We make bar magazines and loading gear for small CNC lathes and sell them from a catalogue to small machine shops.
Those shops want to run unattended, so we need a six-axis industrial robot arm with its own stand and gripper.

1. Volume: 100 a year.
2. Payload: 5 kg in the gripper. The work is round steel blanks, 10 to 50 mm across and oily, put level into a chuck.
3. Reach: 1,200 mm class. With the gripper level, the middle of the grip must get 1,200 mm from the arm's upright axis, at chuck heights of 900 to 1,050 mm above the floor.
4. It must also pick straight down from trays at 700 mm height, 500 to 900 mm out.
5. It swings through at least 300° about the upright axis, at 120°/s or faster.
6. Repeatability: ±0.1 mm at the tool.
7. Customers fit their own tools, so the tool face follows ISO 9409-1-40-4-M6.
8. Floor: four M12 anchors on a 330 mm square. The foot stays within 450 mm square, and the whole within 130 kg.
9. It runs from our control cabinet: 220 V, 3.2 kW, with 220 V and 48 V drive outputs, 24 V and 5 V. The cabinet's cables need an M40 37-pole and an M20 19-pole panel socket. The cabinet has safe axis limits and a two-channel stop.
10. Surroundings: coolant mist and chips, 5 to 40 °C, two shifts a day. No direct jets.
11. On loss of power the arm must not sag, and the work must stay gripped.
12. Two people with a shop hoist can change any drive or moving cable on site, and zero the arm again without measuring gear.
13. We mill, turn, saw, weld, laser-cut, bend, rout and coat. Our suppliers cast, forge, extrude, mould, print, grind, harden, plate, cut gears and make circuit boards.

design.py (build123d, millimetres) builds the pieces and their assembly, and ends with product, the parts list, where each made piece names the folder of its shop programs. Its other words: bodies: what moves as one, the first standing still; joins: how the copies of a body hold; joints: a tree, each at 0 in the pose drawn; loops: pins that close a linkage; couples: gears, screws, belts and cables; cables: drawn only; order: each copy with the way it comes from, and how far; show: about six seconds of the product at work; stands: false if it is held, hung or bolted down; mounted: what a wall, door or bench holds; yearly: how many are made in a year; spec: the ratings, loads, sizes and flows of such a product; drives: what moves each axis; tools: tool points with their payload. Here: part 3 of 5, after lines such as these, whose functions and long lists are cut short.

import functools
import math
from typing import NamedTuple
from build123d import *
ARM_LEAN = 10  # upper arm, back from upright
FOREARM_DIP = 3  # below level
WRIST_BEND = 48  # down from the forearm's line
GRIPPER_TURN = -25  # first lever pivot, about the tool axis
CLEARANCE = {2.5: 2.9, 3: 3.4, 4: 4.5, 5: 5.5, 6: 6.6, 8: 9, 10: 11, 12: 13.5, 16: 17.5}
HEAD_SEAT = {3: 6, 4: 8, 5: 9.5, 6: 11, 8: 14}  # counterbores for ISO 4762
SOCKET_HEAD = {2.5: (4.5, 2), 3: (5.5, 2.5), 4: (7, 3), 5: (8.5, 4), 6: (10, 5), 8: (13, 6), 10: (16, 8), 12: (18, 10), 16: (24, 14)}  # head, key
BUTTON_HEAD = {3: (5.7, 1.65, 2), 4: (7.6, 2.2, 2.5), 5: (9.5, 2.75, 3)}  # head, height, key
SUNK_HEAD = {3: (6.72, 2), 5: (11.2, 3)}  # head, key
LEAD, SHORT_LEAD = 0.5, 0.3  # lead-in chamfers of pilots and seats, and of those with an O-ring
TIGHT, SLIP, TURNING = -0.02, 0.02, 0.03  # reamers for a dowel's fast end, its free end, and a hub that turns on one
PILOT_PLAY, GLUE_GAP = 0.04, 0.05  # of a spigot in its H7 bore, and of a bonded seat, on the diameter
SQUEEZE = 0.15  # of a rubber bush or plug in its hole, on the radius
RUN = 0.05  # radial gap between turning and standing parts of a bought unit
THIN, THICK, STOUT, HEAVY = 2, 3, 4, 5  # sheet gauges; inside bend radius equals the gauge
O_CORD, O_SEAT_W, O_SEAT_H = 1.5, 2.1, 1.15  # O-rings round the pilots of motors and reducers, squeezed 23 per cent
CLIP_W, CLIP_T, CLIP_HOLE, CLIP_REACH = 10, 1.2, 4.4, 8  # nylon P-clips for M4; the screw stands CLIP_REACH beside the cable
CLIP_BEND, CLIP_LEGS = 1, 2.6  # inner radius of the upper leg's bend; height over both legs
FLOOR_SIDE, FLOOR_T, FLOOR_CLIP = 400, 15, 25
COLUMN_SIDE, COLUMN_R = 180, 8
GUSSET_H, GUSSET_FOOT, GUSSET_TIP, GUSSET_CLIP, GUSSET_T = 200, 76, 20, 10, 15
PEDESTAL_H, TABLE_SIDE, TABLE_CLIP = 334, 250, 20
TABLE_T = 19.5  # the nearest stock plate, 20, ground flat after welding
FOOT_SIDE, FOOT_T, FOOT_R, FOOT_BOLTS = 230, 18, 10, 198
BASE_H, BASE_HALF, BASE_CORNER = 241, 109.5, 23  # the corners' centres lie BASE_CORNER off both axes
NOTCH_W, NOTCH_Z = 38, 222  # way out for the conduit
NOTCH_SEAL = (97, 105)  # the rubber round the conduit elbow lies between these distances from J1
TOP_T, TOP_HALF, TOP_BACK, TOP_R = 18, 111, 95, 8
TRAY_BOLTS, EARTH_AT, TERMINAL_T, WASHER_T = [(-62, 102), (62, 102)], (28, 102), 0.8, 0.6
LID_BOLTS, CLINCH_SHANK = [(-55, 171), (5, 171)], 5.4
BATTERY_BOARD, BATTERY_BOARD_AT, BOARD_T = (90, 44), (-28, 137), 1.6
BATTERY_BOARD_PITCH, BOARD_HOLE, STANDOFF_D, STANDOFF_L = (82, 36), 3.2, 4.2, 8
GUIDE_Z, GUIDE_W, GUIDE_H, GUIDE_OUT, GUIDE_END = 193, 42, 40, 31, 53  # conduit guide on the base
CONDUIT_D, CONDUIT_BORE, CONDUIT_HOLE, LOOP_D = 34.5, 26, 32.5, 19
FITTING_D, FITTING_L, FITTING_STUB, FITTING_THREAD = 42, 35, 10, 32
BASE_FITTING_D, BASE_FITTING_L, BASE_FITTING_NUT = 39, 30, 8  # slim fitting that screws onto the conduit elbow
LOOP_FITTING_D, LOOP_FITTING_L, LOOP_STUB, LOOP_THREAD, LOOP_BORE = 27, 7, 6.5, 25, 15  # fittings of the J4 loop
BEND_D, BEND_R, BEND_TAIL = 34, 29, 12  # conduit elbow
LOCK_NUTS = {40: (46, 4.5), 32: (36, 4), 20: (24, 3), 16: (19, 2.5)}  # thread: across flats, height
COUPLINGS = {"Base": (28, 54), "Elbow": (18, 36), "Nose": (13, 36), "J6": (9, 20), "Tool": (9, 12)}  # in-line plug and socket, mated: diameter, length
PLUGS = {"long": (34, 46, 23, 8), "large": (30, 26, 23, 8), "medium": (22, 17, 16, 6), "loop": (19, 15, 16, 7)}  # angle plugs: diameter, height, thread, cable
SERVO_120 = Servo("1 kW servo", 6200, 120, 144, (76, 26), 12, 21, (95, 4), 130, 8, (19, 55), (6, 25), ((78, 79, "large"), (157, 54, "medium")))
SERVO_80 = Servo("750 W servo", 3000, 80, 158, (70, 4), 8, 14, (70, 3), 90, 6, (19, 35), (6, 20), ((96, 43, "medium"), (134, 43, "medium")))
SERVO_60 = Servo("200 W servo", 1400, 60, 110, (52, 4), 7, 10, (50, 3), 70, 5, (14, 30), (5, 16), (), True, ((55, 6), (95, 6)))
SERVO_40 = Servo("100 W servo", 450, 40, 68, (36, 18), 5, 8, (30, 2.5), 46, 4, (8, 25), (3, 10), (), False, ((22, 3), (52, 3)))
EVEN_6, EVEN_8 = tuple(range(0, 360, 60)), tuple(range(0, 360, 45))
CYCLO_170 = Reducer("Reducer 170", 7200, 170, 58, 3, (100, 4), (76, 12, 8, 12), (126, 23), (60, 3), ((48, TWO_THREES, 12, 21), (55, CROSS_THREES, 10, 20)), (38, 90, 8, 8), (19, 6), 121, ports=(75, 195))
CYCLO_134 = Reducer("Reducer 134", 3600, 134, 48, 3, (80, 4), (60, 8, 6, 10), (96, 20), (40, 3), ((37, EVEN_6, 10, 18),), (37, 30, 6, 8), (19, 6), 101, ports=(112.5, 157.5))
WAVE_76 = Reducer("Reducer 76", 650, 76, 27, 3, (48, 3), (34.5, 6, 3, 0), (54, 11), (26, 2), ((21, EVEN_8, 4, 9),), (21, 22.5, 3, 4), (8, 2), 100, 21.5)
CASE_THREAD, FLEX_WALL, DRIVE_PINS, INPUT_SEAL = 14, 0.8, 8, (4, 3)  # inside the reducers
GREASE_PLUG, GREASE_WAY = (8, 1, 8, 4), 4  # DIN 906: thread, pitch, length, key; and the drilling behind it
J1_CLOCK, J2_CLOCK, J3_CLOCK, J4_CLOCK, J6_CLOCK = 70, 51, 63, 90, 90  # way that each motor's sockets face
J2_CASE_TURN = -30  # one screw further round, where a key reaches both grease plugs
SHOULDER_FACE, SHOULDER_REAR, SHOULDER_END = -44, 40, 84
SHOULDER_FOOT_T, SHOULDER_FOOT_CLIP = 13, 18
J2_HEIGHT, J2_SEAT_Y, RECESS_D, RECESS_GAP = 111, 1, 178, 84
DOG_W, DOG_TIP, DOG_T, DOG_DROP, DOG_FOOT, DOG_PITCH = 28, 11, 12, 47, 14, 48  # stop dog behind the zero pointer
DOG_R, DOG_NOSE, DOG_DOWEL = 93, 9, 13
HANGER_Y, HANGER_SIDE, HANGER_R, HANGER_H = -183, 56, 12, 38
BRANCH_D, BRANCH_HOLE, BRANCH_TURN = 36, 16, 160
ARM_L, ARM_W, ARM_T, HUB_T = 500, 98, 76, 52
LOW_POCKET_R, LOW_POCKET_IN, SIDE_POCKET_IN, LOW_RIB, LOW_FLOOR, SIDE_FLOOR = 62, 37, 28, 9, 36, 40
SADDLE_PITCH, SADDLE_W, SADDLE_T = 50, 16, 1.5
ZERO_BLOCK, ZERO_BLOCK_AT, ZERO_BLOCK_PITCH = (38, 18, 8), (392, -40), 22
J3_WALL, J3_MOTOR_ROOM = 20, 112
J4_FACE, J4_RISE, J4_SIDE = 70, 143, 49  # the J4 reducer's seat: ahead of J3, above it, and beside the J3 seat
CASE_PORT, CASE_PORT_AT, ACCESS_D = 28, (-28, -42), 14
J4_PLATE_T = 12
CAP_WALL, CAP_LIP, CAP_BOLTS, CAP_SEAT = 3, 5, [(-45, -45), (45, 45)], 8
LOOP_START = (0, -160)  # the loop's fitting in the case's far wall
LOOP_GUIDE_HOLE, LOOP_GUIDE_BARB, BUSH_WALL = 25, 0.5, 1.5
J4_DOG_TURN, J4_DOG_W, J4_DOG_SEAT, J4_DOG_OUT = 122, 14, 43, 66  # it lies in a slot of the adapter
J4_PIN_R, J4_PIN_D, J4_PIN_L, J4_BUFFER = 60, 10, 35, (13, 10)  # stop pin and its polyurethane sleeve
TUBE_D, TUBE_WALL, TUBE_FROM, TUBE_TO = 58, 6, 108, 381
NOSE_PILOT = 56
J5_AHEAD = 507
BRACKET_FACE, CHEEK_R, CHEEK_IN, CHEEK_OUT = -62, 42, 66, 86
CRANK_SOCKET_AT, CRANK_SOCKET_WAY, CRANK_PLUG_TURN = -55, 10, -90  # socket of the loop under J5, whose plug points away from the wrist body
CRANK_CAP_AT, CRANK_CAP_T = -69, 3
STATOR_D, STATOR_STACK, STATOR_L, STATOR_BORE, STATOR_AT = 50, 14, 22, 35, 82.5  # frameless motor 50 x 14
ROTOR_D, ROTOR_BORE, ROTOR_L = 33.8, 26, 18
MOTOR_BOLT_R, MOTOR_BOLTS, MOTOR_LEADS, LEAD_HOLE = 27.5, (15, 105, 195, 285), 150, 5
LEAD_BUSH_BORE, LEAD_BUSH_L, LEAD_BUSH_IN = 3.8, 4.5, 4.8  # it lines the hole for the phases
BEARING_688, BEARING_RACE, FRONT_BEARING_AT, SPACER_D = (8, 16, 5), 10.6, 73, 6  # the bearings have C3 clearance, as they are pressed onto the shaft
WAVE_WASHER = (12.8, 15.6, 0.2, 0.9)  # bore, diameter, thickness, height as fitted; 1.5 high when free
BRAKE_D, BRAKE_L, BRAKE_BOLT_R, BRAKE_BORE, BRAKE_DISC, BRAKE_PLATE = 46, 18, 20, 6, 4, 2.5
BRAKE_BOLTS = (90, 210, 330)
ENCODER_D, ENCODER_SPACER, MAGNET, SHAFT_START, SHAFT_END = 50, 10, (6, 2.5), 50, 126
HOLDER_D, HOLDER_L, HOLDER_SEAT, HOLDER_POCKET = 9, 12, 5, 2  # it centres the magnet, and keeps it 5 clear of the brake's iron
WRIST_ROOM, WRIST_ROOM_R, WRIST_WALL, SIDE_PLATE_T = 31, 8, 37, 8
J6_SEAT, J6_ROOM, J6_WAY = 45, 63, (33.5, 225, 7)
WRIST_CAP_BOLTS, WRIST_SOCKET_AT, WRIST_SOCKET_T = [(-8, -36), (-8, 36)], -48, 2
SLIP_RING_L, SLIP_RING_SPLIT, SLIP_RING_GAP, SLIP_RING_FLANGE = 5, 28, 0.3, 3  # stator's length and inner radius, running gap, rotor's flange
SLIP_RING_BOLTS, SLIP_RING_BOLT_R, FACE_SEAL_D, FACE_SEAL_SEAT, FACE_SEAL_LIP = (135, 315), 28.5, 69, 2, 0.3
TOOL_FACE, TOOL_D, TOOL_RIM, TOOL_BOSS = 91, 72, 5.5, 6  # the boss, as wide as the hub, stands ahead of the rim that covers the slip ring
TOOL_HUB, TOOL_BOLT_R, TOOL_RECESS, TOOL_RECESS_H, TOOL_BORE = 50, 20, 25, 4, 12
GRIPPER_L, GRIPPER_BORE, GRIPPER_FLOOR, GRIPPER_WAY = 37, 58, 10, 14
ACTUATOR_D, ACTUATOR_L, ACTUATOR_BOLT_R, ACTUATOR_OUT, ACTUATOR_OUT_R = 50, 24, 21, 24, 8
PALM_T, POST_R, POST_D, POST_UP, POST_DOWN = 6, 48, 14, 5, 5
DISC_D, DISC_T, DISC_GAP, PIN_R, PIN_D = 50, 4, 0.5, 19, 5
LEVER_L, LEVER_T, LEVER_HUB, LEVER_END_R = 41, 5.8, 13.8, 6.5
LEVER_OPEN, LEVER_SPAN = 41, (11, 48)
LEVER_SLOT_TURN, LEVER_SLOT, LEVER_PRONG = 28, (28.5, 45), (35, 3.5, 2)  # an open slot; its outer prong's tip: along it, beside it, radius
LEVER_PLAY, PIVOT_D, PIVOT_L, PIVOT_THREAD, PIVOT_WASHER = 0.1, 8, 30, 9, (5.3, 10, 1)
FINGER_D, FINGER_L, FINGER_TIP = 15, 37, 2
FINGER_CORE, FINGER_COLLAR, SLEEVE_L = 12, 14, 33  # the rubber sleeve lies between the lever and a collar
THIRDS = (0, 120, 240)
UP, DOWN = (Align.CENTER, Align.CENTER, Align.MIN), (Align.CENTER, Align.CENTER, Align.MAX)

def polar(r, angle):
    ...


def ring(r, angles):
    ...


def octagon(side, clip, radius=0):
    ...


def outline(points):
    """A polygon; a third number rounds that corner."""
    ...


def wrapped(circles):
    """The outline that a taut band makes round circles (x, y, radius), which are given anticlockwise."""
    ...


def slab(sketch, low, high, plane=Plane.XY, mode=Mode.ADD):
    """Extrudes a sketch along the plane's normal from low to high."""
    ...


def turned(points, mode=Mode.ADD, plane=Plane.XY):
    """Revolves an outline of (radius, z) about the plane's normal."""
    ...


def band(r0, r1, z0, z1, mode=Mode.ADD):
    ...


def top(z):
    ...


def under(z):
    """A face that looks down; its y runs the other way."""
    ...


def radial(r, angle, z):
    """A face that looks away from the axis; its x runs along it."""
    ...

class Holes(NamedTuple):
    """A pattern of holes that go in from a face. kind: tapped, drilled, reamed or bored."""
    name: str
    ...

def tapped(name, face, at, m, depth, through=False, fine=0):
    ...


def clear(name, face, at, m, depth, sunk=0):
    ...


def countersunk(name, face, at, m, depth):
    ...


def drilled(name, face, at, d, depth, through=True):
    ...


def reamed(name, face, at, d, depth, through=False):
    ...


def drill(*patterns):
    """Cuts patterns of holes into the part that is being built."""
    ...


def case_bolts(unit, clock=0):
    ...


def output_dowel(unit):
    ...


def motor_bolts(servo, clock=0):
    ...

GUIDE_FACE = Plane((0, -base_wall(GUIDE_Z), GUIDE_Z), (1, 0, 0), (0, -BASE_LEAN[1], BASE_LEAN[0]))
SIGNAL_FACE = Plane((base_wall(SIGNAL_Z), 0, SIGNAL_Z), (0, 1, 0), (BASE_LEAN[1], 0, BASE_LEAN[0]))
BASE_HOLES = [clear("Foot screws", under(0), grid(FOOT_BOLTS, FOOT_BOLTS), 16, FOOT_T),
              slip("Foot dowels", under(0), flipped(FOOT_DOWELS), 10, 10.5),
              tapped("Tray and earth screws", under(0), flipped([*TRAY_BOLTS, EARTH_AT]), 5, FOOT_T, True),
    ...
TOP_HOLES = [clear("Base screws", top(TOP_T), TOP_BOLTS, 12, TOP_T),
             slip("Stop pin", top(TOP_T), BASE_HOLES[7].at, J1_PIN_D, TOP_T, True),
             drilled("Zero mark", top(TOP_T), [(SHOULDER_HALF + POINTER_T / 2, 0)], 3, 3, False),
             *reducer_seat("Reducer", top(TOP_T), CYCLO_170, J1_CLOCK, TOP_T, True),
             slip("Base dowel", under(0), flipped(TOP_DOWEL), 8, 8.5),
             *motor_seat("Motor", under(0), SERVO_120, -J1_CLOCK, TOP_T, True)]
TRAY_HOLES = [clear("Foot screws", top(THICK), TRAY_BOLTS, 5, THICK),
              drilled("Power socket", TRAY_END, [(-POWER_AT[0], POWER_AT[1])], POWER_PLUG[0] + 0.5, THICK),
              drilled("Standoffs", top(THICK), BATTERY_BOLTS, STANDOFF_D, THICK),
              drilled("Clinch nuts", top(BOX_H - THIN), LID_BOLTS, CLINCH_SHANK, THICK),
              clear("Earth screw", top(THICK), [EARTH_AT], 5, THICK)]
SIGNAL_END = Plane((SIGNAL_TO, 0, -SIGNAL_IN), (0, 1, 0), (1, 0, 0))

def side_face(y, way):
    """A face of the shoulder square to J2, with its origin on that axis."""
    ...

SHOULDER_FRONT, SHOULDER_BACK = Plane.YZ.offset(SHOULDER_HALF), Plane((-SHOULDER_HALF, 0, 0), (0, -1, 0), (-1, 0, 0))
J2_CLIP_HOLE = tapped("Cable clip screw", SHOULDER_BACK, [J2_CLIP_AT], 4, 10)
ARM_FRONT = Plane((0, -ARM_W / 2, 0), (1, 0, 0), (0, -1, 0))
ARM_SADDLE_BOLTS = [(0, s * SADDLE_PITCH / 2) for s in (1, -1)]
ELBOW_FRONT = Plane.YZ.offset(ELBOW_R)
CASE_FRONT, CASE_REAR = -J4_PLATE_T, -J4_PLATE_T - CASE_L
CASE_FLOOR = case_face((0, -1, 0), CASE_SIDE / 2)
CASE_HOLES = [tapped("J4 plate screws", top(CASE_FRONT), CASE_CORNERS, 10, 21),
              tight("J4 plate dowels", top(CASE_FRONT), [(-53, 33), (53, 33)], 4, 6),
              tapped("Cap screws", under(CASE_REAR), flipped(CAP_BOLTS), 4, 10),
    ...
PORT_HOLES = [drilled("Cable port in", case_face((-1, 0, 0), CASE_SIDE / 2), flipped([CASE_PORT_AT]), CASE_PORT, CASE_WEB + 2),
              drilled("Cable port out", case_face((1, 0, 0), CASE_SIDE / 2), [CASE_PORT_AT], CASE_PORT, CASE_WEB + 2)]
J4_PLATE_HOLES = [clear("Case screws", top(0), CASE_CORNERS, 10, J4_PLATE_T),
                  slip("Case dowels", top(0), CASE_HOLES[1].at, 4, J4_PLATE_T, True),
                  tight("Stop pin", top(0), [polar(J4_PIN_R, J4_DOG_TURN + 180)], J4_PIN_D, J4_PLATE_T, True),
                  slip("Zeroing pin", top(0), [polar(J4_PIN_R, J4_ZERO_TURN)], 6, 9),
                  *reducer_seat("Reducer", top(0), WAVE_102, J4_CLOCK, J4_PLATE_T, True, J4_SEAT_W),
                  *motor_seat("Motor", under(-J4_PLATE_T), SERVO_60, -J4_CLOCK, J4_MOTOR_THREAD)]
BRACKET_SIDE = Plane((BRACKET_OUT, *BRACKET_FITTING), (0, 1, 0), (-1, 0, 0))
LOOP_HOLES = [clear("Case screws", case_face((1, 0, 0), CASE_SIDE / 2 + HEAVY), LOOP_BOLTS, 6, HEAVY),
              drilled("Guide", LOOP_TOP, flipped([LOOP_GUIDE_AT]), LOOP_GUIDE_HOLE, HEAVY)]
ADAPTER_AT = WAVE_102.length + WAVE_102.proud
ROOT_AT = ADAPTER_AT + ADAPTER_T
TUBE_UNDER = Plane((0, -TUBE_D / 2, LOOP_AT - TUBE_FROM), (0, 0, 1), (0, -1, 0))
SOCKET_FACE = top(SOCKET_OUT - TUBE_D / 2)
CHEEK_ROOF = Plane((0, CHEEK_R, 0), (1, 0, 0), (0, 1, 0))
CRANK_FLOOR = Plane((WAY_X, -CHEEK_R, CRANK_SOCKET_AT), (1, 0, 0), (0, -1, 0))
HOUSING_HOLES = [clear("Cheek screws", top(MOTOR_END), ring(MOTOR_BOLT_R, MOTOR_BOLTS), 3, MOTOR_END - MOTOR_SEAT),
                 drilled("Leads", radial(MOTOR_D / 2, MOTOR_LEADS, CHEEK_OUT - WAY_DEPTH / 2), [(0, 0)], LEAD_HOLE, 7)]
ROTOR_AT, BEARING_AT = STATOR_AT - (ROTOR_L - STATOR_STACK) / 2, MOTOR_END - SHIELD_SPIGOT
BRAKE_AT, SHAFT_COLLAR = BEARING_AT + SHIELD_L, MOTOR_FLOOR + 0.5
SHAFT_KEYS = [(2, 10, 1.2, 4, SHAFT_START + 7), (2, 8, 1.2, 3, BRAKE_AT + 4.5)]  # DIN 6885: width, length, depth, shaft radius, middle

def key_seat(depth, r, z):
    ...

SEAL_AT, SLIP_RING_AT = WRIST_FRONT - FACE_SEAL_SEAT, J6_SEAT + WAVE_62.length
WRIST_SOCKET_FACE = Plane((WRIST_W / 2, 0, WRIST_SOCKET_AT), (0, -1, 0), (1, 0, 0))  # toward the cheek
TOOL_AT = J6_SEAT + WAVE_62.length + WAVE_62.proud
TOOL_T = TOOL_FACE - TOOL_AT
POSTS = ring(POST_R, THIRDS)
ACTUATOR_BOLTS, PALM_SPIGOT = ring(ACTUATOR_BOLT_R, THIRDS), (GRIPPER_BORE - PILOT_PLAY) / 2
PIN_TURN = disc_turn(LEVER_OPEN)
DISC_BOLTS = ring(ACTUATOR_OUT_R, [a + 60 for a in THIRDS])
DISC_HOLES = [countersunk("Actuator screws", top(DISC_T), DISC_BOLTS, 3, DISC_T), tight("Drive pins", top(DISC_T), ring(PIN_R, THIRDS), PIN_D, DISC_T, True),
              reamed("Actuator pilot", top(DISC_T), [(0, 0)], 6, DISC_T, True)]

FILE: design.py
def make_drive_disc():
    with BuildPart() as disc:
        Cylinder(DISC_D / 2, DISC_T, align=UP)
        drill(*DISC_HOLES)
    return disc.part


LEVER_HOLES = [reamed("Pivot", top(LEVER_HUB), [(0, 0)], PIVOT_D + TURNING, LEVER_HUB, True), countersunk("Finger screw", under(0), [(LEVER_L, 0)], 5, LEVER_T)]


def make_lever():
    prong = Vector(LEVER_PRONG[:2]).rotate(Axis.Z, LEVER_SLOT_TURN)
    with BuildPart() as lever:
        with BuildSketch():
            add(wrapped([(0, 0, LEVER_END_R), (LEVER_L, 0, LEVER_END_R), (prong.X, prong.Y, LEVER_PRONG[2])]))
            with PolarLocations(sum(LEVER_SLOT) / 2, 1, LEVER_SLOT_TURN):
                SlotCenterToCenter(LEVER_SLOT[1] - LEVER_SLOT[0], PIN_D + LEVER_PLAY, mode=Mode.SUBTRACT)
        extrude(amount=LEVER_T)
        Cylinder(LEVER_END_R - 0.5, LEVER_HUB, align=UP)
        drill(*LEVER_HOLES)
    return lever.part


FINGER_OUTLINE = [(0, 0), (FINGER_CORE / 2 - SHORT_LEAD, 0), (FINGER_CORE / 2, SHORT_LEAD), (FINGER_CORE / 2, SLEEVE_L), (FINGER_COLLAR / 2, SLEEVE_L),
                  (FINGER_COLLAR / 2, FINGER_L - FINGER_TIP), (FINGER_COLLAR / 2 - FINGER_TIP, FINGER_L), (0, FINGER_L)]
FINGER_HOLES = tapped("Lever screw", under(0), [(0, 0)], 5, 12)


def make_finger():
    with BuildPart() as finger:
        turned(FINGER_OUTLINE)
        drill(FINGER_HOLES)
    return finger.part


# ================================================================ servo motors
def servo_inside(servo):
    """Radius of the stator, the bearings' bore and outside radius and width, and the depths at which stator, brake room and rear wall end."""
    journal = servo.shaft[0] / 2 + 0.5
    width = round(1.2 * journal)
    wall = round(0.8 * servo.length)
    return 0.4 * servo.frame, journal, round(2.2 * journal), width, round((0.56 if servo.brake else 0.74) * servo.length), wall, wall + width + 2


def socket_face(socket):
    """A socket's seat; x points to the motor's rear."""
    return Plane((socket[1], 0, -socket[0]), (0, 0, -1), (1, 0, 0))


def lead_outlets(servo):
    """Where each flying lead leaves its block, toward the motor's rear."""
    return [Pos((servo.frame + d) / 2 + 1, side * (d + 1), -at - d) for (at, d), side in zip(servo.leads, (1, -1))]


@functools.cache
def make_servo_housing(servo):
    stator, journal, race, width, _, wall, back = servo_inside(servo)
    half, end, inner = servo.frame / 2, servo.length + servo.cap[1], servo.frame / 2 - servo.notch
    with BuildPart() as housing:
        slab(outline(octagon(servo.frame, servo.frame / 40)), -servo.flange, 0)
        corner = [(half, inner, 1), (inner, inner, servo.notch / 3), (inner, half, 1)]  # channels for the screws and the driver
        slab(outline([(sx * x, sy * y, r) for sx, sy in ((1, 1), (-1, 1), (-1, -1), (1, -1)) for x, y, r in corner[::sx * sy]]), -servo.length, -servo.flange)
        turned([(0, -end), (servo.cap[0] / 2 - 1.5, -end), (servo.cap[0] / 2, 1.5 - end), (servo.cap[0] / 2, 0), (servo.pilot[0] / 2 - PILOT_PLAY / 2, 0),
                (servo.pilot[0] / 2 - PILOT_PLAY / 2, servo.pilot[1] - SHORT_LEAD), (servo.pilot[0] / 2 - SHORT_LEAD, servo.pilot[1]), (0, servo.pilot[1])])
        for socket in servo.sockets:
            d, height, thread, _ = PLUGS[socket[2]]
            rise = socket[1] - min(half, servo.cap[0] / 2 if socket[0] > servo.length else half) + 3
            with BuildSketch(socket_face(socket)):
                Rectangle(d + 2, d + 2)
            extrude(amount=-rise, taper=-30 if rise > 20 else 0)
            with Locations(socket_face(socket)):
                Cylinder(thread / 2, 0.4 * height, align=UP)
        for (_, d), outlet in zip(servo.leads, lead_outlets(servo)):
            with Locations(outlet):
                Box(d + 3, d + 3, 2 * d, align=UP)
        turned([(0, servo.pilot[1]), (journal + RUN, servo.pilot[1]), (journal + RUN, -2), (race, -2), (race, -2 - width), (stator, -2 - width), (stator, -wall), (race, -wall), (race, -wall - width),
                (journal + 1, -wall - width), (journal + 1, -back), (servo.cap[0] / 2 - 3, -back), (servo.cap[0] / 2 - 3, 2 - end), (0, 2 - end)], Mode.SUBTRACT)
        drill(clear("Flange screws", top(0), motor_bolts(servo), servo.screw, servo.flange))
    return housing.part


@functools.cache
def make_servo_stator(servo):
    stator, _, _, width, last, _, _ = servo_inside(servo)
    first, coil, bore = width + 4, servo.frame / 12, 0.58 * stator
    with BuildPart() as part:
        band(bore, stator, coil - last, -first - coil)
        band(bore + 1.5, stator - 2, -last, -first)  # end windings
    return part.part


@functools.cache
def make_servo_rotor(servo):
    stator, journal, _, width, last, wall, back = servo_inside(servo)
    r, length = servo.shaft[0] / 2, servo.shaft[1]
    with BuildPart() as rotor:
        turned([(0, length), (r - LEAD, length), (r - 0.01, length - LEAD), (r - 0.01, servo.pilot[1]), (journal, servo.pilot[1]), (journal, -2 - width - RUN), (journal + 1.5, -2 - width - RUN),
                (journal + 1.5, RUN - wall), (journal, RUN - wall), (journal, -back), (3, -back), (3, -back - 4), (0, -back - 4)])
        band(0, 0.58 * stator - 0.5, servo.frame / 12 - last, -width - 4 - servo.frame / 12)  # magnets
        if servo.brake:
            band(0, 0.75 * stator, -last - 6, -last - 3)  # brake disc
        with BuildSketch(Plane((0, 0, length - 2 - servo.key[1] / 2), (0, 0, 1), (1, 0, 0))):
            SlotOverall(servo.key[1], servo.key[0])
        extrude(amount=r + 0.4 * servo.key[0])
    return rotor.part


@functools.cache
def make_servo_bearing(servo):
    _, journal, race, width, _, _, _ = servo_inside(servo)
    with BuildPart() as bearing:
        band(journal + RUN, race, 0, width)
    return bearing.part


@functools.cache
def make_servo_brake(servo):
    stator, journal, _, _, last, wall, _ = servo_inside(servo)
    with BuildPart() as brake:
        band(journal + 3, stator, -wall, -last - 1)
        band(0, 0.75 * stator + 1, -last - 6 - RUN, -last - 3 + RUN, Mode.SUBTRACT)
    return brake.part


@functools.cache
def make_servo_encoder(servo):
    back = servo_inside(servo)[-1]
    with BuildPart() as encoder:
        band(0, min(servo.cap[0] / 2 - 4, 24), -back - min(18, servo.length + servo.cap[1] - back - 3), -back)
        band(0, 3 + RUN, -back - 5, -back, Mode.SUBTRACT)
    return encoder.part


def servo_bearings(servo):
    _, _, _, width, _, wall, _ = servo_inside(servo)
    return [Pos(Z=-2 - width), Pos(Z=-wall - width)]


def plug_outlet(size):
    """Where the cable leaves a plug: out along x, and up."""
    d, height, _, _ = PLUGS[size]
    return 0.7 * d, 0, 0.7 * height


@functools.cache
def make_plug(size):
    d, height, thread, cable = PLUGS[size]
    out, _, up = plug_outlet(size)
    with BuildPart() as plug:
        turned([(0, 0), (d / 2, 0), (d / 2, 0.4 * height), (0.46 * d, 0.4 * height), (0.46 * d, height - 1), (0.46 * d - 1, height), (0, height)])
        with BuildSketch(Plane((0, 0, up), (0, 1, 0), (1, 0, 0))):
            Circle(0.7 * cable)
        extrude(amount=out)
        Cylinder(thread / 2, 0.4 * height + 0.5, align=(Align.CENTER, Align.CENTER, Align.MIN), mode=Mode.SUBTRACT)
    return plug.part


# ================================================================ reducers
def reducer_inside(unit):
    """Heights of the main bearing's two faces and of the output flange's underside; radii of bearing, seal and input hub."""
    hole = CLEARANCE[unit.bolts[2]] / 2
    head = HEAD_SEAT[unit.bolts[2]] / 2 if unit.bolts[3] else hole
    return (round(0.45 * unit.length), unit.length - max(unit.bolts[3], unit.length // 10) - 1, unit.length + unit.proud - unit.output[1],
            unit.bolts[0] - hole - 1.5, min(unit.output[0] / 2 + 4, unit.bolts[0] - head - 1), unit.bore[0] / 2 + unit.bore[1] + 0.5)


def case_holes(unit):
    if unit.bolts[3]:
        return clear("Case screws", top(unit.length), case_bolts(unit), unit.bolts[2], unit.length, unit.bolts[3])
    return tapped("Case screws", under(0), case_bolts(unit), unit.bolts[2], CASE_THREAD)


def output_holes(unit):
    return [Holes("Output screws", top(unit.length + unit.proud), ring(r, angles), "drilled", m, depth) for r, angles, m, depth in unit.threads]


def disc_room(unit):
    """Radius of the cycloidal discs and of their drive pins' circle, the pins' radius, and a disc's thickness."""
    low = reducer_inside(unit)[0]
    return unit.output[0] / 2 + 2, 0.34 * unit.output[0], unit.d / 24, (low - 7) / 2


def grease_ports(unit):
    """Inlet and outlet, in the case's rim between main bearing and seal."""
    z = (reducer_inside(unit)[1] + unit.length - unit.length // 10) / 2
    return [Holes("Grease port", radial(unit.d / 2, a, z), [(0, 0)], "drilled", GREASE_PLUG[0], GREASE_PLUG[2] + 2, fine=GREASE_PLUG[1]) for a in unit.ports]

@functools.cache
def make_reducer_case(unit):
    low, high, _, race, seal, hub = reducer_inside(unit)
    r, spigot, lip = unit.d / 2, (unit.spigot[0] - PILOT_PLAY) / 2, unit.length - unit.length // 10
    teeth, floor = (unit.teeth_r, 1) if unit.teeth_r else (disc_room(unit)[0], 5)
    rim, step = hub + INPUT_SEAL[0], INPUT_SEAL[1] - unit.spigot[1]
    with BuildPart() as case:
        turned([(rim, -unit.spigot[1]), (spigot - SHORT_LEAD, -unit.spigot[1]), (spigot, SHORT_LEAD - unit.spigot[1]), (spigot, 0), (r - LEAD, 0), (r, LEAD), (r, unit.length - 1), (r - 1, unit.length),
                (seal, unit.length), (seal, lip), (unit.output[0] / 2 + 0.5, lip), (unit.output[0] / 2 + 0.5, high), (race, high), (race, low), (teeth + RUN, low), (teeth + RUN, floor), (hub + RUN, floor),
                (hub + RUN, step), (rim, step)])
        drill(case_holes(unit), *grease_ports(unit))
        if unit.ports:  # the inlet leads behind the discs, so fresh grease pushes the old through them and the main bearing
            (inlet, outlet), (z, way) = unit.ports, ((high + lip) / 2, r - GREASE_PLUG[2] - GREASE_WAY / 2)
            drill(drilled("Inlet", top(z), [polar(way, inlet)], GREASE_WAY, z - floor), drilled("Inlet", radial(way, inlet, floor + GREASE_WAY), [(0, 0)], GREASE_WAY, way - teeth + 1),
                  drilled("Outlet", radial(r, outlet, z), [(0, 0)], GREASE_WAY, r - unit.output[0] / 2))
    return case.part


@functools.cache
def make_reducer_output(unit):
    low, _, ceiling, _, _, _ = reducer_inside(unit)
    r, face, boss = unit.output[0] / 2, unit.length + unit.proud, (unit.boss[0] - PILOT_PLAY) / 2
    with BuildPart() as output:
        turned([(0, ceiling), (r - 2.5, ceiling), (r - 2.5, low + RUN), (r, low + RUN), (r, face - LEAD), (r - LEAD, face), (boss, face),
                (boss, face + unit.boss[1] - LEAD), (boss - LEAD, face + unit.boss[1]), (0, face + unit.boss[1])])
        if not unit.teeth_r:
            _, circle, pin, _ = disc_room(unit)
            with Locations(top(6)):
                with PolarLocations(circle, DRIVE_PINS):
                    Cylinder(pin, ceiling - 6, align=UP)
        drill(*output_holes(unit), drilled("Dowel", top(face), output_dowel(unit), *unit.dowel[2:], False))
    return output.part


@functools.cache
def make_main_bearing(unit):
    low, high, _, race, _, _ = reducer_inside(unit)
    with BuildPart() as bearing:
        band(unit.output[0] / 2 + RUN, race, low, high)
    return bearing.part


def lip_seal(shaft, rim, low, high):
    with BuildPart() as seal:
        turned([(shaft + 0.3, low), (rim, low), (rim, high), (shaft + 0.3, high), (shaft - 0.18 * (rim - shaft), (low + high) / 2)])
    return seal.part


@functools.cache
def make_lip_seal(unit):
    return lip_seal(unit.output[0] / 2, reducer_inside(unit)[4], unit.length - unit.length // 10, unit.length)


@functools.cache
def make_input_seal(unit):
    hub = reducer_inside(unit)[5]
    return lip_seal(hub, hub + INPUT_SEAL[0], -unit.spigot[1], INPUT_SEAL[1] - unit.spigot[1])


@functools.cache
def make_grease_plug():
    d, pitch, length, key = GREASE_PLUG
    with BuildPart() as plug:
        Cylinder(d / 2, length, align=DOWN)
        chamfer(plug.edges().filter_by(GeomType.CIRCLE), 0.6 * pitch)
        hex_socket(key, 0, length / 2)
    return plug.part


@functools.cache
def make_cycloidal_disc(unit):
    r, circle, pin, t = disc_room(unit)
    with BuildPart() as disc:
        band(reducer_inside(unit)[5] + 6 + RUN, r, 0, t)
        with PolarLocations(circle, DRIVE_PINS):
            Hole(pin)
    return disc.part


def disc_places(unit):
    return [Pos(Z=6 + k * (disc_room(unit)[3] + 0.5)) for k in (0, 1)]


@functools.cache
def make_flexspline(unit):
    ceiling, r = reducer_inside(unit)[2], unit.teeth_r
    with BuildPart() as cup:
        turned([(r - FLEX_WALL, 2), (r, 2), (r, ceiling), (unit.bore[0], ceiling), (unit.bore[0], ceiling - FLEX_WALL), (r - FLEX_WALL, ceiling - FLEX_WALL)])
    return cup.part


@functools.cache
def make_reducer_input(unit):
    """The wave generator with its bearing, or the double eccentric with its rollers; keyed to DIN 6885."""
    low, _, ceiling, _, _, hub = reducer_inside(unit)
    start, end, bore = -unit.spigot[1] - 0.5, ceiling - RUN, unit.bore[0] / 2
    cam, first = (unit.teeth_r - FLEX_WALL - RUN, 1 + RUN) if unit.teeth_r else (hub + 6, 5 + RUN)
    with BuildPart() as part:
        turned([(bore + LEAD, start), (hub, start), (hub, first), (cam, first), (cam, low - 1), (hub, low - 1), (hub, end), (bore, end), (bore, start + LEAD)])
        with Locations((0, 0, start)):
            Box(bore + 0.47 * unit.bore[1], unit.bore[1], end - start, align=(Align.MIN, Align.CENTER, Align.MIN), mode=Mode.SUBTRACT)
    return part.part


# ================================================================ J5 motor parts, slip ring and gripper actuator
STATOR_SLOTS, ROTOR_POLES, STATOR_RIM = 18, 20, 1.6


def make_j5_stator_stack():
    with BuildPart() as stack:
        band(STATOR_BORE / 2, STATOR_D / 2, 0, STATOR_STACK)
        with PolarLocations(STATOR_BORE / 2, STATOR_SLOTS):
            Box(2.4, 1.2, STATOR_STACK, align=UP, mode=Mode.SUBTRACT)
    return stack.part


def make_j5_stator_windings():
    tall, outer, inner = (STATOR_L - STATOR_STACK) / 2, STATOR_D / 2 - STATOR_RIM, STATOR_BORE / 2 + 1.3
    with BuildPart() as windings:
        for z, way in ((0, -1), (STATOR_STACK, 1)):
            turned([(inner, z), (outer, z), (outer, z + way * tall, 1.2), (inner, z + way * tall, 1.2)])
    return windings.part


def make_j5_rotor():
    with BuildPart() as rotor:
        with Locations((0, 0, STATOR_STACK / 2)):
            Cylinder(ROTOR_D / 2, ROTOR_L)
            Cylinder(ROTOR_BORE / 2, ROTOR_L, mode=Mode.SUBTRACT)
            with PolarLocations(ROTOR_D / 2, ROTOR_POLES):
                Box((ROTOR_D - ROTOR_BORE) * 0.55, 0.5, ROTOR_L, mode=Mode.SUBTRACT)
    return rotor.part


BRAKE_HUB, BRAKE_HUB_L, BRAKE_SLEEVE, BRAKE_GAP, BRAKE_SOCKET_AT = 10.5, 8, 5, 0.1, 12


def make_j5_brake_body():
    low = BRAKE_DISC + BRAKE_PLATE + BRAKE_GAP
    with BuildPart() as body:
        band(BRAKE_HUB / 2 + 0.5, BRAKE_D / 2, low, BRAKE_L)
        with Locations(*ring(BRAKE_BOLT_R, BRAKE_BOLTS)):
            Cylinder(BRAKE_SLEEVE / 2, low, align=UP)
            Hole(BOARD_HOLE / 2)
    return body.part


def make_j5_brake_socket():
    with BuildPart() as socket:
        with Locations(radial(BRAKE_D / 2, MOTOR_LEADS, BRAKE_SOCKET_AT)):
            Box(6, 6, 5, align=UP)
    return socket.part


def make_j5_brake_plate():
    with BuildPart() as plate:
        band(BRAKE_HUB / 2 + 0.5, BRAKE_D / 2 - 0.5, BRAKE_DISC, BRAKE_DISC + BRAKE_PLATE)
        with Locations(*ring(BRAKE_BOLT_R, BRAKE_BOLTS)):
            Hole(BRAKE_SLEEVE / 2 + 0.2)
    return plate.part


def make_j5_brake_disc():
    with BuildPart() as disc:
        band(BRAKE_BORE / 2, BRAKE_BOLT_R - BRAKE_SLEEVE / 2 - 1, 0, BRAKE_DISC)
        band(BRAKE_BORE / 2, BRAKE_HUB / 2, 0, BRAKE_HUB_L)
        Box(BRAKE_BORE / 2 + 1, SHAFT_KEYS[1][0], BRAKE_HUB_L, align=(Align.MIN, Align.CENTER, Align.MIN), mode=Mode.SUBTRACT)
    return disc.part


def make_wave_washer():
    bore, d, t, height = WAVE_WASHER
    swing = (height - t) / 2
    edges = [Edge.make_spline([(*polar(r, a), swing + polar(swing, 3 * a)[0]) for a in range(0, 360, 10)], periodic=True) for r in (bore / 2, d / 2)]
    with BuildPart() as washer:
        extrude(Face.make_surface_from_curves(*edges), amount=t, dir=(0, 0, 1))
    return washer.part


SLIP_RING_R, SLIP_RING_TOP = (J6_ROOM - PILOT_PLAY) / 2, TOOL_FACE - TOOL_BOSS - TOOL_RIM - SLIP_RING_AT
SLIP_RING_HOLES = Holes("Flange screws", top(SLIP_RING_TOP), ring(SLIP_RING_BOLT_R, SLIP_RING_BOLTS), "drilled", 3, SLIP_RING_FLANGE + 0.5)


def make_slip_ring_stator():
    """It stands on the reducer's case, and a set screw holds it; its brushes bear radially."""
    with BuildPart() as stator:
        band(SLIP_RING_SPLIT, SLIP_RING_R, 0, SLIP_RING_L)
    return stator.part


def make_slip_ring_rotor():
    bore = (TOOL_HUB + PILOT_PLAY) / 2
    with BuildPart() as rotor:
        band(bore, SLIP_RING_SPLIT - SLIP_RING_GAP, LEAD, SLIP_RING_TOP)
        band(bore, SLIP_RING_R - SLIP_RING_GAP, SLIP_RING_TOP - SLIP_RING_FLANGE, SLIP_RING_TOP)
        drill(SLIP_RING_HOLES)
    return rotor.part


def make_face_seal():
    """Its lip runs on the back of the tool flange."""
    inner, outer, lip = J6_ROOM / 2, FACE_SEAL_D / 2 + SQUEEZE, TOOL_FACE - TOOL_BOSS - TOOL_RIM - SEAL_AT + FACE_SEAL_LIP
    with BuildPart() as seal:
        turned([(inner, 0), (outer, 0), (outer, FACE_SEAL_SEAT - LEAD), (inner + 1.5, FACE_SEAL_SEAT - LEAD), (outer - LEAD, lip), (outer - LEAD - 0.8, lip), (inner, FACE_SEAL_SEAT - LEAD)])
    return seal.part


ACTUATOR_HOLES = Holes("Palm screws", top(0), ACTUATOR_BOLTS, "drilled", 3, 7)
ACTUATOR_OUTPUT_HOLES = Holes("Disc screws", top(PALM_T + DISC_GAP), DISC_BOLTS, "drilled", 3, 8)


def make_actuator_case():
    pilot = (ACTUATOR_OUT + 4 - PILOT_PLAY) / 2
    with BuildPart() as case:
        turned([(0, -ACTUATOR_L), (ACTUATOR_D / 2, -ACTUATOR_L), (ACTUATOR_D / 2, 0), (pilot, 0), (pilot, 2.5), (pilot - LEAD, 3), (ACTUATOR_OUT / 2 + RUN, 3), (ACTUATOR_OUT / 2 + RUN, -8), (0, -8)])
        drill(ACTUATOR_HOLES)
    return case.part


def make_actuator_output():
    face, pilot = PALM_T + DISC_GAP, (DISC_HOLES[2].d - PILOT_PLAY) / 2
    with BuildPart() as output:
        turned([(0, RUN - 8), (ACTUATOR_OUT / 2, RUN - 8), (ACTUATOR_OUT / 2, face), (pilot, face), (pilot, face + 2.5), (pilot - LEAD, face + 3), (0, face + 3)])
        drill(ACTUATOR_OUTPUT_HOLES)
    return output.part


# ================================================================ conduit fittings and connectors
def clip_windows(r, z, size):
    """Windows of the clip that locks a conduit in its fitting by the corrugations."""
    with Locations((0, 0, z)):
        with PolarLocations(r, 4):
            Box(*size, mode=Mode.SUBTRACT)


def make_conduit_fitting():
    r, thread = FITTING_D / 2, FITTING_THREAD / 2
    with BuildPart() as fitting:
        turned([(CONDUIT_BORE / 2, -FITTING_STUB), (thread, -FITTING_STUB), (thread, 0), (r - 1, 0), (r - 1, 8), (r, 9), (r, FITTING_L - 1), (r - 1, FITTING_L),
                (CONDUIT_D / 2 + 0.2, FITTING_L), (CONDUIT_D / 2 + 0.2, 9), (CONDUIT_BORE / 2, 9)])
        clip_windows(r, FITTING_L / 2 + 4, (3, 14, 9))
    return fitting.part


def make_base_fitting():
    r, thread, nut = BASE_FITTING_D / 2, FITTING_THREAD / 2, BASE_FITTING_NUT
    with BuildPart() as fitting:
        turned([(thread, 0), (r, 0), (r, BASE_FITTING_L - LEAD), (r - LEAD, BASE_FITTING_L), (CONDUIT_D / 2 + 0.2, BASE_FITTING_L), (CONDUIT_D / 2 + 0.2, nut + 2),
                (CONDUIT_BORE / 2, nut + 2), (CONDUIT_BORE / 2, nut), (thread, nut)])
        clip_windows(r, BASE_FITTING_L / 2 + 5, (2, 14, 9))
    return fitting.part


def make_loop_fitting():
    r, thread, floor = LOOP_FITTING_D / 2, LOOP_THREAD / 2, 1.5 - LOOP_STUB
    with BuildPart() as fitting:
        turned([(LOOP_BORE / 2, -LOOP_STUB), (thread, -LOOP_STUB), (thread, 0), (r, 0), (r, LOOP_FITTING_L - LEAD), (r - LEAD, LOOP_FITTING_L),
                (LOOP_D / 2 + 0.2, LOOP_FITTING_L), (LOOP_D / 2 + 0.2, floor), (LOOP_BORE / 2, floor)])
        clip_windows(r, LOOP_FITTING_L / 2, (3, 9, 3))
    return fitting.part


def make_loop_guide():
    """Snap bush that the J4 conduit slides through."""
    hole, r, barb = LOOP_GUIDE_HOLE / 2, LOOP_GUIDE_HOLE / 2 - 0.1, -HEAVY - 0.1
    with BuildPart() as guide:
        turned([(r - BUSH_WALL, BUSH_WALL, 1), (hole + BUSH_WALL, BUSH_WALL), (hole + BUSH_WALL, 0), (r, 0), (r, barb), (hole + LOOP_GUIDE_BARB, barb), (r - LEAD, barb - 3), (r - BUSH_WALL, barb - 3)])
        with PolarLocations(r, len(EVEN_8)):
            Box(4 * BUSH_WALL, 1, 2 * HEAVY, align=DOWN, mode=Mode.SUBTRACT)
    return guide.part


def make_conduit_elbow():
    with BuildPart() as elbow:
        with BuildLine(Plane.YZ):
            CenterArc((BEND_R, 0), BEND_R, 180, -90)
            Line((BEND_R, BEND_R), (BEND_R + BEND_TAIL, BEND_R))
        with BuildSketch():
            Circle(BEND_D / 2)
            Circle(CONDUIT_BORE / 2, mode=Mode.SUBTRACT)
        sweep()
        band(CONDUIT_BORE / 2, BEND_D / 2 + 2, 0, 3)
        band(CONDUIT_BORE / 2, FITTING_THREAD / 2, -FITTING_STUB, 0)
    return elbow.part


def make_conduit_seal():
    """Rubber that is glued into the base's notch, and grips the conduit elbow."""
    half, low = NOTCH_W / 2, NOTCH_Z - NOTCH_W / 2
    inner, outer = NOTCH_SEAL
    with BuildPart() as seal:
        slab(outline([(-half, BASE_H), (-half, low, 15), (half, low, 15), (half, BASE_H)]), inner, outer, Plane.XZ)
        drill(drilled("Elbow", Plane((0, -outer, NOTCH_Z), (1, 0, 0), (0, -1, 0)), [(0, 0)], BEND_D - 2 * SQUEEZE, outer - inner))
    return seal.part


BRANCH_L = HANGER_H - 2 * THIN


def make_branch_sleeve():
    with BuildPart() as sleeve:
        band(FITTING_THREAD / 2, BRANCH_D / 2, 0, BRANCH_L)
        drill(drilled("J2 cables", radial(BRANCH_D / 2, 0, BRANCH_L / 2 + 1), [(0, 0)], BRANCH_HOLE, 8))
    return sleeve.part


def make_conduit_saddle():
    r, half = CONDUIT_D / 2 + 0.5, SADDLE_PITCH / 2 + 6
    with BuildPart() as saddle:
        slab(outline([(-half, 0), (half, 0), (half, SADDLE_T), (r + SADDLE_T, SADDLE_T), (r + SADDLE_T, 2 * r + SADDLE_T, r + 1), (-r - SADDLE_T, 2 * r + SADDLE_T, r + 1), (-r - SADDLE_T, SADDLE_T), (-half, SADDLE_T)]),
             -SADDLE_W / 2, SADDLE_W / 2, Plane.YZ)
        slab(outline([(-r, 0), (r, 0), (r, 2 * r, r - 0.5), (-r, 2 * r, r - 0.5)]), -SADDLE_W, SADDLE_W, Plane.YZ, Mode.SUBTRACT)
        drill(clear("Screws", top(SADDLE_T), ARM_SADDLE_BOLTS, 5, SADDLE_T))
    return saddle.part


def clip_eye(d):
    """Where the cable's axis lies in a P-clip, beside the screw and above the face."""
    return -d / 2 - CLIP_REACH, d / 2 + CLIP_T


def make_p_clip(d):
    """The screw stands on the origin, and the cable runs along x."""
    r, bend, screw = (d + CLIP_T) / 2, CLIP_BEND + CLIP_T / 2, -clip_eye(d)[0]
    eye, upper, end = clip_eye(d)[1], CLIP_LEGS - CLIP_T / 2, screw + CLIP_W / 2
    fall = math.degrees(math.asin((eye - upper - bend) / (r + bend)))
    knee = polar(r + bend, fall)[0]
    with BuildPart() as clip:
        with BuildLine(Plane.XZ) as middle:
            Line((end, CLIP_T / 2), (0, CLIP_T / 2))
            CenterArc((0, eye), r, -90, -270 - fall)
            CenterArc((knee, upper + bend), bend, 180 - fall, 90 + fall)
            Line((knee, upper), (end, upper))
        with BuildSketch(Plane((end, 0, CLIP_T / 2), (0, 1, 0), (-1, 0, 0))):
            Rectangle(CLIP_W, CLIP_T)
        sweep(path=middle.line)
        with Locations((screw, 0)):
            Hole(CLIP_HOLE / 2)
        fillet(clip.edges().filter_by(Axis.Z).group_by(Axis.X)[-1], 0.4 * CLIP_W)
    return Rot(Z=90) * Pos(X=-screw) * clip.part


@functools.cache
def make_coupling(kind):
    """In-line plug and socket with their locking sleeve; the cable from the cabinet comes in at z = 0."""
    r, length = COUPLINGS[kind][0] / 2, COUPLINGS[kind][1]
    with BuildPart() as coupling:
        band(0, 0.85 * r, 0, length)
        band(0, r, 0.1 * length, 0.4 * length)
        band(0, r, 0.45 * length, 0.9 * length)
    return coupling.part


def make_connector(size):
    """Panel socket with the cabinet cable's plug and boot on it."""
    thread, d, shell, length, tip = size
    boot = length - tip
    with BuildPart() as connector:
        turned([(0, -FITTING_STUB), (thread / 2, -FITTING_STUB), (thread / 2, 0), (d / 2, 0), (d / 2, shell), (0.45 * d, shell), (0.45 * d, shell + 6), (0.42 * d, shell + 6),
                (tip / 2, boot), (tip / 2, length), (tip / 2 - 2, length), (tip / 2 - 2, boot), (0, boot)])
    return connector.part


@functools.cache
def make_lock_nut(thread):
    across, height = LOCK_NUTS[thread]
    with BuildPart() as nut:
        with BuildSketch():
            RegularPolygon(across / 2, 6, major_radius=False)
            Circle(thread / 2, mode=Mode.SUBTRACT)
        extrude(amount=height)
    return nut.part


@functools.cache
def make_cable_bush(hole, length):
    r = hole / 2 + SQUEEZE
    with BuildPart() as bush:
        turned([(r - BUSH_WALL, BUSH_WALL), (r + BUSH_WALL, BUSH_WALL), (r + BUSH_WALL, 0), (r, 0), (r, LEAD - length), (r - LEAD, -length), (r - BUSH_WALL, -length)])
    return bush.part


def make_wrist_socket():
    d, height, thread, _ = PLUGS["loop"]
    with BuildPart() as socket:
        band(0, d / 2, 0, WRIST_SOCKET_T)
        band(0, thread / 2, -CAP_WALL - 4, WRIST_SOCKET_T + 0.4 * height)
    return socket.part


def make_crank_cap():
    with BuildPart() as cap:
        Cylinder(NOSE_PILOT / 2 + SQUEEZE, CRANK_CAP_T, align=UP)
        chamfer(cap.edges().group_by(Axis.Z)[0], LEAD)
    return cap.part


def make_earth_terminal():
    with BuildPart() as terminal:
        with BuildSketch():
            Circle(4.75)
            Rectangle(4, 12, align=(Align.CENTER, Align.MIN))
            Circle(2.65, mode=Mode.SUBTRACT)
        extrude(amount=TERMINAL_T)
        with BuildSketch(Plane.XZ.offset(-9)):  # crimp barrel
            with Locations((0, 2.5)):
                Circle(2.4)
        extrude(amount=-11)
    return terminal.part


def make_standoff():
    return make_sleeve(3, STANDOFF_D, STANDOFF_L)


def make_clinch_nut():
    with BuildPart() as nut:
        turned([(2, -0.9), (CLINCH_SHANK / 2, -0.9), (CLINCH_SHANK / 2, 0), (3.95, 0), (3.95, 2), (2, 2)])
    return nut.part


def make_hole_plug():
    r = ACCESS_D / 2
    with BuildPart() as plug:
        turned([(0, 1), (r + 1, 1), (r + 1.5, 0), (r + SQUEEZE, 0), (r + SQUEEZE, -5), (r - 0.5, -6), (r - 1.2, -6), (r - 1.2, 0), (0, 0)])
    return plug.part


# ================================================================ standard parts
DOWEL_PINS = {"ISO2338": "", "ISO8734": "hardened dowel pin {:g} m6 x {}, steel, ISO 8734", "ISO8735": "hardened pull dowel {:g} m6 x {} with M5 thread, steel, ISO 8735",
              "diamond": "hardened diamond locating pin {:g} m6 x {}, steel", "stepped": "hardened diamond locating pin {:g} x {}, shank m6, head g6, steel"}
PULL_THREAD = tapped("Pull thread", top(PIVOT_L), [(0, 0)], 5, PIVOT_THREAD)


@functools.cache
def make_sleeve(bore, d, length):
    with BuildPart() as sleeve:
        band(bore / 2, d / 2, 0, length)
    return sleeve.part


@functools.cache
def make_o_ring(bore):
    with BuildPart() as o_ring:
        Torus((bore + O_CORD) / 2, O_CORD / 2)
    return o_ring.part


def make_key(width, length):
    with BuildPart() as key:
        with BuildSketch():
            SlotOverall(length, width)
        extrude(amount=width)
    return key.part


def make_magnet():
    with BuildPart() as magnet:
        Cylinder(MAGNET[0] / 2, MAGNET[1], align=UP)
    return magnet.part


def hex_socket(across, z, depth):
    with BuildSketch(mode=Mode.PRIVATE) as socket:
        RegularPolygon(across / 2, 6, major_radius=False)
    slab(socket.sketch, z - depth, z, mode=Mode.SUBTRACT)


@functools.cache
def make_fastener(standard, m, length):
    r, edge = m / 2, min(0.12 * m, 0.6)
    tip = [(0, -length), (r - edge, -length), (r, edge - length)]
    with BuildPart() as fastener:
        if standard in DOWEL_PINS:
            turned([(0, 0), (r - 0.1 * m, 0), (r, 0.1 * m), (r, length - 0.1 * m), (r - 0.1 * m, length), (0, length)])
            if standard == "ISO8735":
                drill(PULL_THREAD)
            elif standard in ("diamond", "stepped"):  # the free half keeps two lands
                if standard == "stepped":  # which are ground to slide in an H7 hole
                    band(r - SLIP / 2, m, length / 2, length, Mode.SUBTRACT)
                with BuildSketch(top(length)):
                    Rectangle(m, m)
                    add(outline([(0.7 * r, 0), (0, 1.5 * r), (-0.7 * r, 0), (0, -1.5 * r)]), mode=Mode.SUBTRACT)
                extrude(amount=-length / 2, mode=Mode.SUBTRACT)
        elif standard == "ISO4026":
            turned([*tip, (r, 0), (0, 0)])
            hex_socket(m / 2, 0, 0.6 * m)
        elif standard == "ISO4762":
            head, key = SOCKET_HEAD[m]
            turned([*tip, (r, 0), (head / 2, 0), (head / 2, 0.9 * m), (head / 2 - 0.09 * m, m), (0, m)])
            hex_socket(key, m, 0.55 * m)
        elif standard == "ISO7380":
            head, height, key = BUTTON_HEAD[m]
            turned([*tip, (r, 0), (head / 2, 0), (head / 2, 0.15 * height), (0.33 * head, height, 0.3 * head), (0, height)])
            hex_socket(key, height, 0.6 * height)
        else:
            head, key = SUNK_HEAD[m]
            turned([*tip, (r, r - head / 2), (head / 2, 0), (0, 0)])
            hex_socket(key, 0, 0.44 * m)
    return fastener.part


# ================================================================ where everything stands
FLIP = Rot(180, 0, 0)
ON_TABLE = Pos(Z=PEDESTAL_H - TABLE_T)
GUSSETS = [Rot(Z=a) * Pos(COLUMN_SIDE / 2, GUSSET_T / 2, FLOOR_T) * Rot(90, 0, 0) for a in (0, 90, 180, 270)]
ON_BASE = Pos(Z=PEDESTAL_H)
ON_TRAY = ON_BASE * Pos(Z=FOOT_T)
ON_BATTERY_BOARD = ON_TRAY * Pos(*BATTERY_BOARD_AT, STANDOFF_L)
ON_EARTH = ON_TRAY * Pos(*EARTH_AT, THICK)
ON_POWER = ON_TRAY * TRAY_HOLES[1].places()[0]
ON_SIGNAL_BRACKET = ON_BASE * Location(SIGNAL_FACE)
ON_SIGNAL = ON_SIGNAL_BRACKET * Location(SIGNAL_END)
ON_GUIDE = ON_BASE * Location(GUIDE_FACE)
ON_BEND = ON_GUIDE * Pos(Z=GUIDE_OUT) * Rot(-90, 0, 0)
ON_BASE_FITTING = ON_BEND * Pos(Z=-THICK) * FLIP
BASE_CLIPS = [ON_BASE * place * Rot(Z=90) for place in BASE_HOLES[8].places()]
ON_TOP_PLATE = ON_BASE * Pos(Z=BASE_H)
J1_OUTPUT = ON_TOP_PLATE * Pos(Z=TOP_T)
J1_DRIVE = J1_OUTPUT * Rot(Z=J1_CLOCK)
J1_MOTOR = J1_DRIVE * Pos(Z=-TOP_T)

ON_SHOULDER = J1_OUTPUT * Pos(Z=CYCLO_170.length + CYCLO_170.proud)
ON_POINTER = ON_SHOULDER * Location(SHOULDER_FRONT)
ON_J1_DOG = ON_SHOULDER * Location(Plane.YZ.offset(DOG_R - DOG_T / 2))
ON_J2_CLIP = ON_SHOULDER * J2_CLIP_HOLE.places()[0]
ON_CONDUIT_ARM = ON_SHOULDER * Pos(Z=SHOULDER_FOOT_T)
ON_HANGER = ON_CONDUIT_ARM * Pos(0, HANGER_Y, -HANGER_H)
ON_BRANCH = ON_HANGER * Pos(Z=THIN) * Rot(Z=BRANCH_TURN)
J2_SEAT = ON_SHOULDER * Location(side_face(J2_SEAT_Y, -1))
J2_OUTPUT = J2_SEAT * Rot(Z=90 + ARM_LEAN)
J2_DRIVE = J2_SEAT * Rot(Z=J2_CLOCK)
J2_MOTOR = J2_DRIVE * Pos(Z=J2_SEAT_Y - SHOULDER_REAR)
J2_CASE = J2_DRIVE * Rot(Z=J2_CASE_TURN)

ON_ARM = J2_OUTPUT * Pos(Z=CYCLO_170.length + CYCLO_170.proud)
ON_COVER = ON_ARM * Pos(Z=ARM_T)
ON_SADDLE = ON_ARM * Pos(ARM_L / 2, 0, LOW_FLOOR)
ON_ARM_STOP = ON_ARM * Location(ARM_FRONT)
ON_ZERO_BLOCK = ON_ARM * Pos(*ZERO_BLOCK_AT) * FLIP
J3_OUTPUT = ON_ARM * Pos(ARM_L, 0, -CYCLO_134.length - CYCLO_134.proud)

ON_ELBOW = J3_OUTPUT * Rot(Z=-90 - ARM_LEAN - FOREARM_DIP)
J3_DRIVE = ON_ELBOW * Rot(Z=J3_CLOCK)
J3_MOTOR = J3_DRIVE * Pos(Z=-J3_WALL)
ON_ELBOW_STOP = ON_ELBOW * Location(ELBOW_FRONT)
ON_BOX = ON_ELBOW * Pos(J4_FACE, J4_RISE, -J4_SIDE) * Rot(0, 90, 0)
ON_CAP = ON_BOX * Pos(Z=CASE_REAR) * FLIP
ON_TIE_PLATE = ON_BOX * Location(CASE_FLOOR)
J4_DRIVE = ON_BOX * Rot(Z=J4_CLOCK)
J4_MOTOR = J4_DRIVE * Pos(Z=-J4_PLATE_T)
FITTINGS = [ON_HANGER * FLIP, ON_CONDUIT_ARM * Pos(0, HANGER_Y, THICK), ON_BOX * Location(BRACKET_SIDE)]
ON_LOOP_GUIDE = ON_BOX * LOOP_HOLES[1].places()[0]

ON_ADAPTER = ON_BOX * Pos(Z=ADAPTER_AT)
ON_J4_DOG = ON_BOX * Location(radial(J4_DOG_SEAT, J4_DOG_TURN, 0))
ON_ROOT = ON_BOX * Pos(Z=ROOT_AT)
ON_TUBE = ON_BOX * Pos(Z=TUBE_FROM)
ON_SOCKET = ON_TUBE * Location(TUBE_UNDER)
ON_NOSE = ON_BOX * Pos(Z=TUBE_TO)
LOOP_FITTINGS = [ON_BOX * CASE_HOLES[8].places()[0], ON_SOCKET * Location(SOCKET_FACE)]
J5_AXIS = ON_BOX * Pos(Z=J5_AHEAD) * Rot(0, -90, 0)
ON_J5_MARK = J5_AXIS * Location(CHEEK_ROOF)
ON_CRANK_CAP = J5_AXIS * Location(Plane.YZ.offset(CRANK_CAP_AT))
ON_CRANK_SOCKET = J5_AXIS * Location(CRANK_FLOOR)
J5_DRIVE = J5_AXIS * Pos(Z=-CHEEK_IN)
J5_MOTOR = J5_AXIS * FLIP
ON_LEAD_BUSH = J5_MOTOR * HOUSING_HOLES[1].places()[0] * Pos(Z=-LEAD_BUSH_IN)
ON_SHIELD = J5_MOTOR * Pos(Z=BEARING_AT)
ON_CAN = J5_MOTOR * Pos(Z=CHEEK_OUT)
ON_HOLDER = J5_MOTOR * Pos(Z=SHAFT_END - HOLDER_SEAT)
J5_BEARINGS = [J5_MOTOR * Pos(Z=z) for z in (BEARING_AT, FRONT_BEARING_AT)]

ON_BRAKE = J5_MOTOR * Pos(Z=BRAKE_AT)
ON_ENCODER = ON_BRAKE * Pos(Z=BRAKE_L + ENCODER_SPACER + BOARD_T) * FLIP
J5_KEYS = [J5_MOTOR * Location(key_seat(*seat)) for _, _, *seat in SHAFT_KEYS]

J5_OUTPUT = J5_DRIVE * Rot(Z=-WRIST_BEND)
ON_SIDE_PLATE = J5_OUTPUT * Pos(Z=WAVE_76.length + WAVE_76.proud)
ON_WRIST = J5_AXIS * Rot(Z=-WRIST_BEND) * Rot(0, 90, 0)
J6_DRIVE = ON_WRIST * Pos(Z=J6_SEAT) * Rot(Z=J6_CLOCK)
J6_MOTOR = J6_DRIVE * Pos(Z=WRIST_WALL - J6_SEAT)
ON_WRIST_SOCKET = ON_WRIST * Location(WRIST_SOCKET_FACE)
ON_SLIP_RING = ON_WRIST * Pos(Z=SLIP_RING_AT)

J6_OUTPUT = ON_WRIST * Pos(Z=J6_SEAT) * Rot(Z=GRIPPER_TURN)
ON_FLANGE = J6_OUTPUT * Pos(Z=TOOL_AT - J6_SEAT)
ON_GRIPPER = ON_FLANGE * Pos(Z=TOOL_T)
ON_PALM = ON_GRIPPER * Pos(Z=GRIPPER_L)
ON_ACTUATOR = ON_PALM * Rot(Z=PIN_TURN)
ON_DISC = ON_ACTUATOR * Pos(Z=PALM_T + DISC_GAP)
PIVOTS = [ON_PALM * Rot(Z=a) * Pos(POST_R, 0, PALM_T + POST_UP) for a in THIRDS]
PIVOT_PINS = [ON_PALM * Pos(x, y, -POST_DOWN) for x, y in POSTS]
LEVERS = [pivot * Pos(Z=LEVER_PLAY) * Rot(Z=180 - LEVER_OPEN) for pivot in PIVOTS]
FINGERS = [lever * Pos(LEVER_L, 0, LEVER_T) for lever in LEVERS]

MOTORS = {"J1": (SERVO_120, J1_MOTOR, (-10, 90)), "J2": (SERVO_120, J2_MOTOR, (45, 45)), "J3": (SERVO_80, J3_MOTOR, (90, 90)),
          "J4": (SERVO_60, J4_MOTOR, ()), "J6": (SERVO_40, J6_MOTOR, ())}  # servo, place, turn of each plug's outlet
PLUG_PLACES = {(axis, k): (socket[2], place * Location(socket_face(socket)) * Rot(Z=turn))
               for axis, (servo, place, turns) in MOTORS.items() for k, (socket, turn) in enumerate(zip(servo.sockets, turns))}
PLUG_PLACES["J1", 0] = "long", PLUG_PLACES["J1", 0][1]
PLUG_PLACES["loop", 0] = "loop", ON_WRIST_SOCKET * Pos(Z=WRIST_SOCKET_T)
PLUG_PLACES["crank", 0] = "loop", ON_CRANK_SOCKET * Pos(Z=WRIST_SOCKET_T) * Rot(Z=CRANK_PLUG_TURN)
PORTS = [ON_BOX * holes.places()[0] for holes in PORT_HOLES]
GREASE_PLUGS = [frame * holes.places(-LEAD)[0] for frame, unit in ((J1_DRIVE, CYCLO_170), (J2_CASE, CYCLO_170), (J3_DRIVE, CYCLO_134)) for holes in grease_ports(unit)]
STOP_BUFFERS = [ON_TOP_PLATE * TOP_HOLES[1].places()[0], ON_BOX * J4_PLATE_HOLES[2].places(J4_PIN_L - J4_PLATE_T - J4_BUFFER[1])[0]]
MOTOR_SEAL, REDUCER_SEAL = Pos(Z=O_SEAT_H / 2), Pos(Z=-O_SEAT_H / 2)


def lying(frame, start, heading):
    """A place whose z heads that way, and whose x lies along the frame's next axis."""
    return frame * Location(Plane(start, (heading[2], heading[0], heading[1]), heading))


COUPLING_PLACES = {  # link and place; those of the elbow, for J3, J4 and the wrist, lie behind its cap
    "Base": [("base", lying(BASE_CLIPS[0], (12, *clip_eye(COUPLINGS["Base"][0])), (-1, 0, 0)))],
    "Elbow": [("elbow", lying(ON_BOX, *way)) for way in (((-18, -24, -165), (1, 0, 0)), ((0, 36, -178), (0, 0, 1)), ((-18, *LOOP_START), (1, 0, 0)))],
    "Nose": [("forearm", lying(ON_BOX, (x, 0, 365), (0, 0, 1))) for x in (-8, 8)],
    "J6": [("wrist", lying(ON_WRIST, (-25, -10, -40), (0, 1, 0)))],
    "Tool": [("hand", ON_GRIPPER * Pos(Z=-3))]}


def plugs(size):
    return [place * make_plug(size) for kind, place in PLUG_PLACES.values() if kind == size]


def couplings(kind):
    return [place * make_coupling(kind) for _, place in COUPLING_PLACES[kind]]


class Fasteners(NamedTuple):
    """Like screws or dowels of one joint; each place's z points the way that it comes from."""
    standard: str
    m: float
    length: float
    link: str
    places: list
    tight_in: str = ""  # the copy that a dowel is pressed into


def cap_screws(m, length, link, frame, holes, lift=0):
    return Fasteners("ISO4762", m, length, link, [frame * place for place in holes.places(lift)])
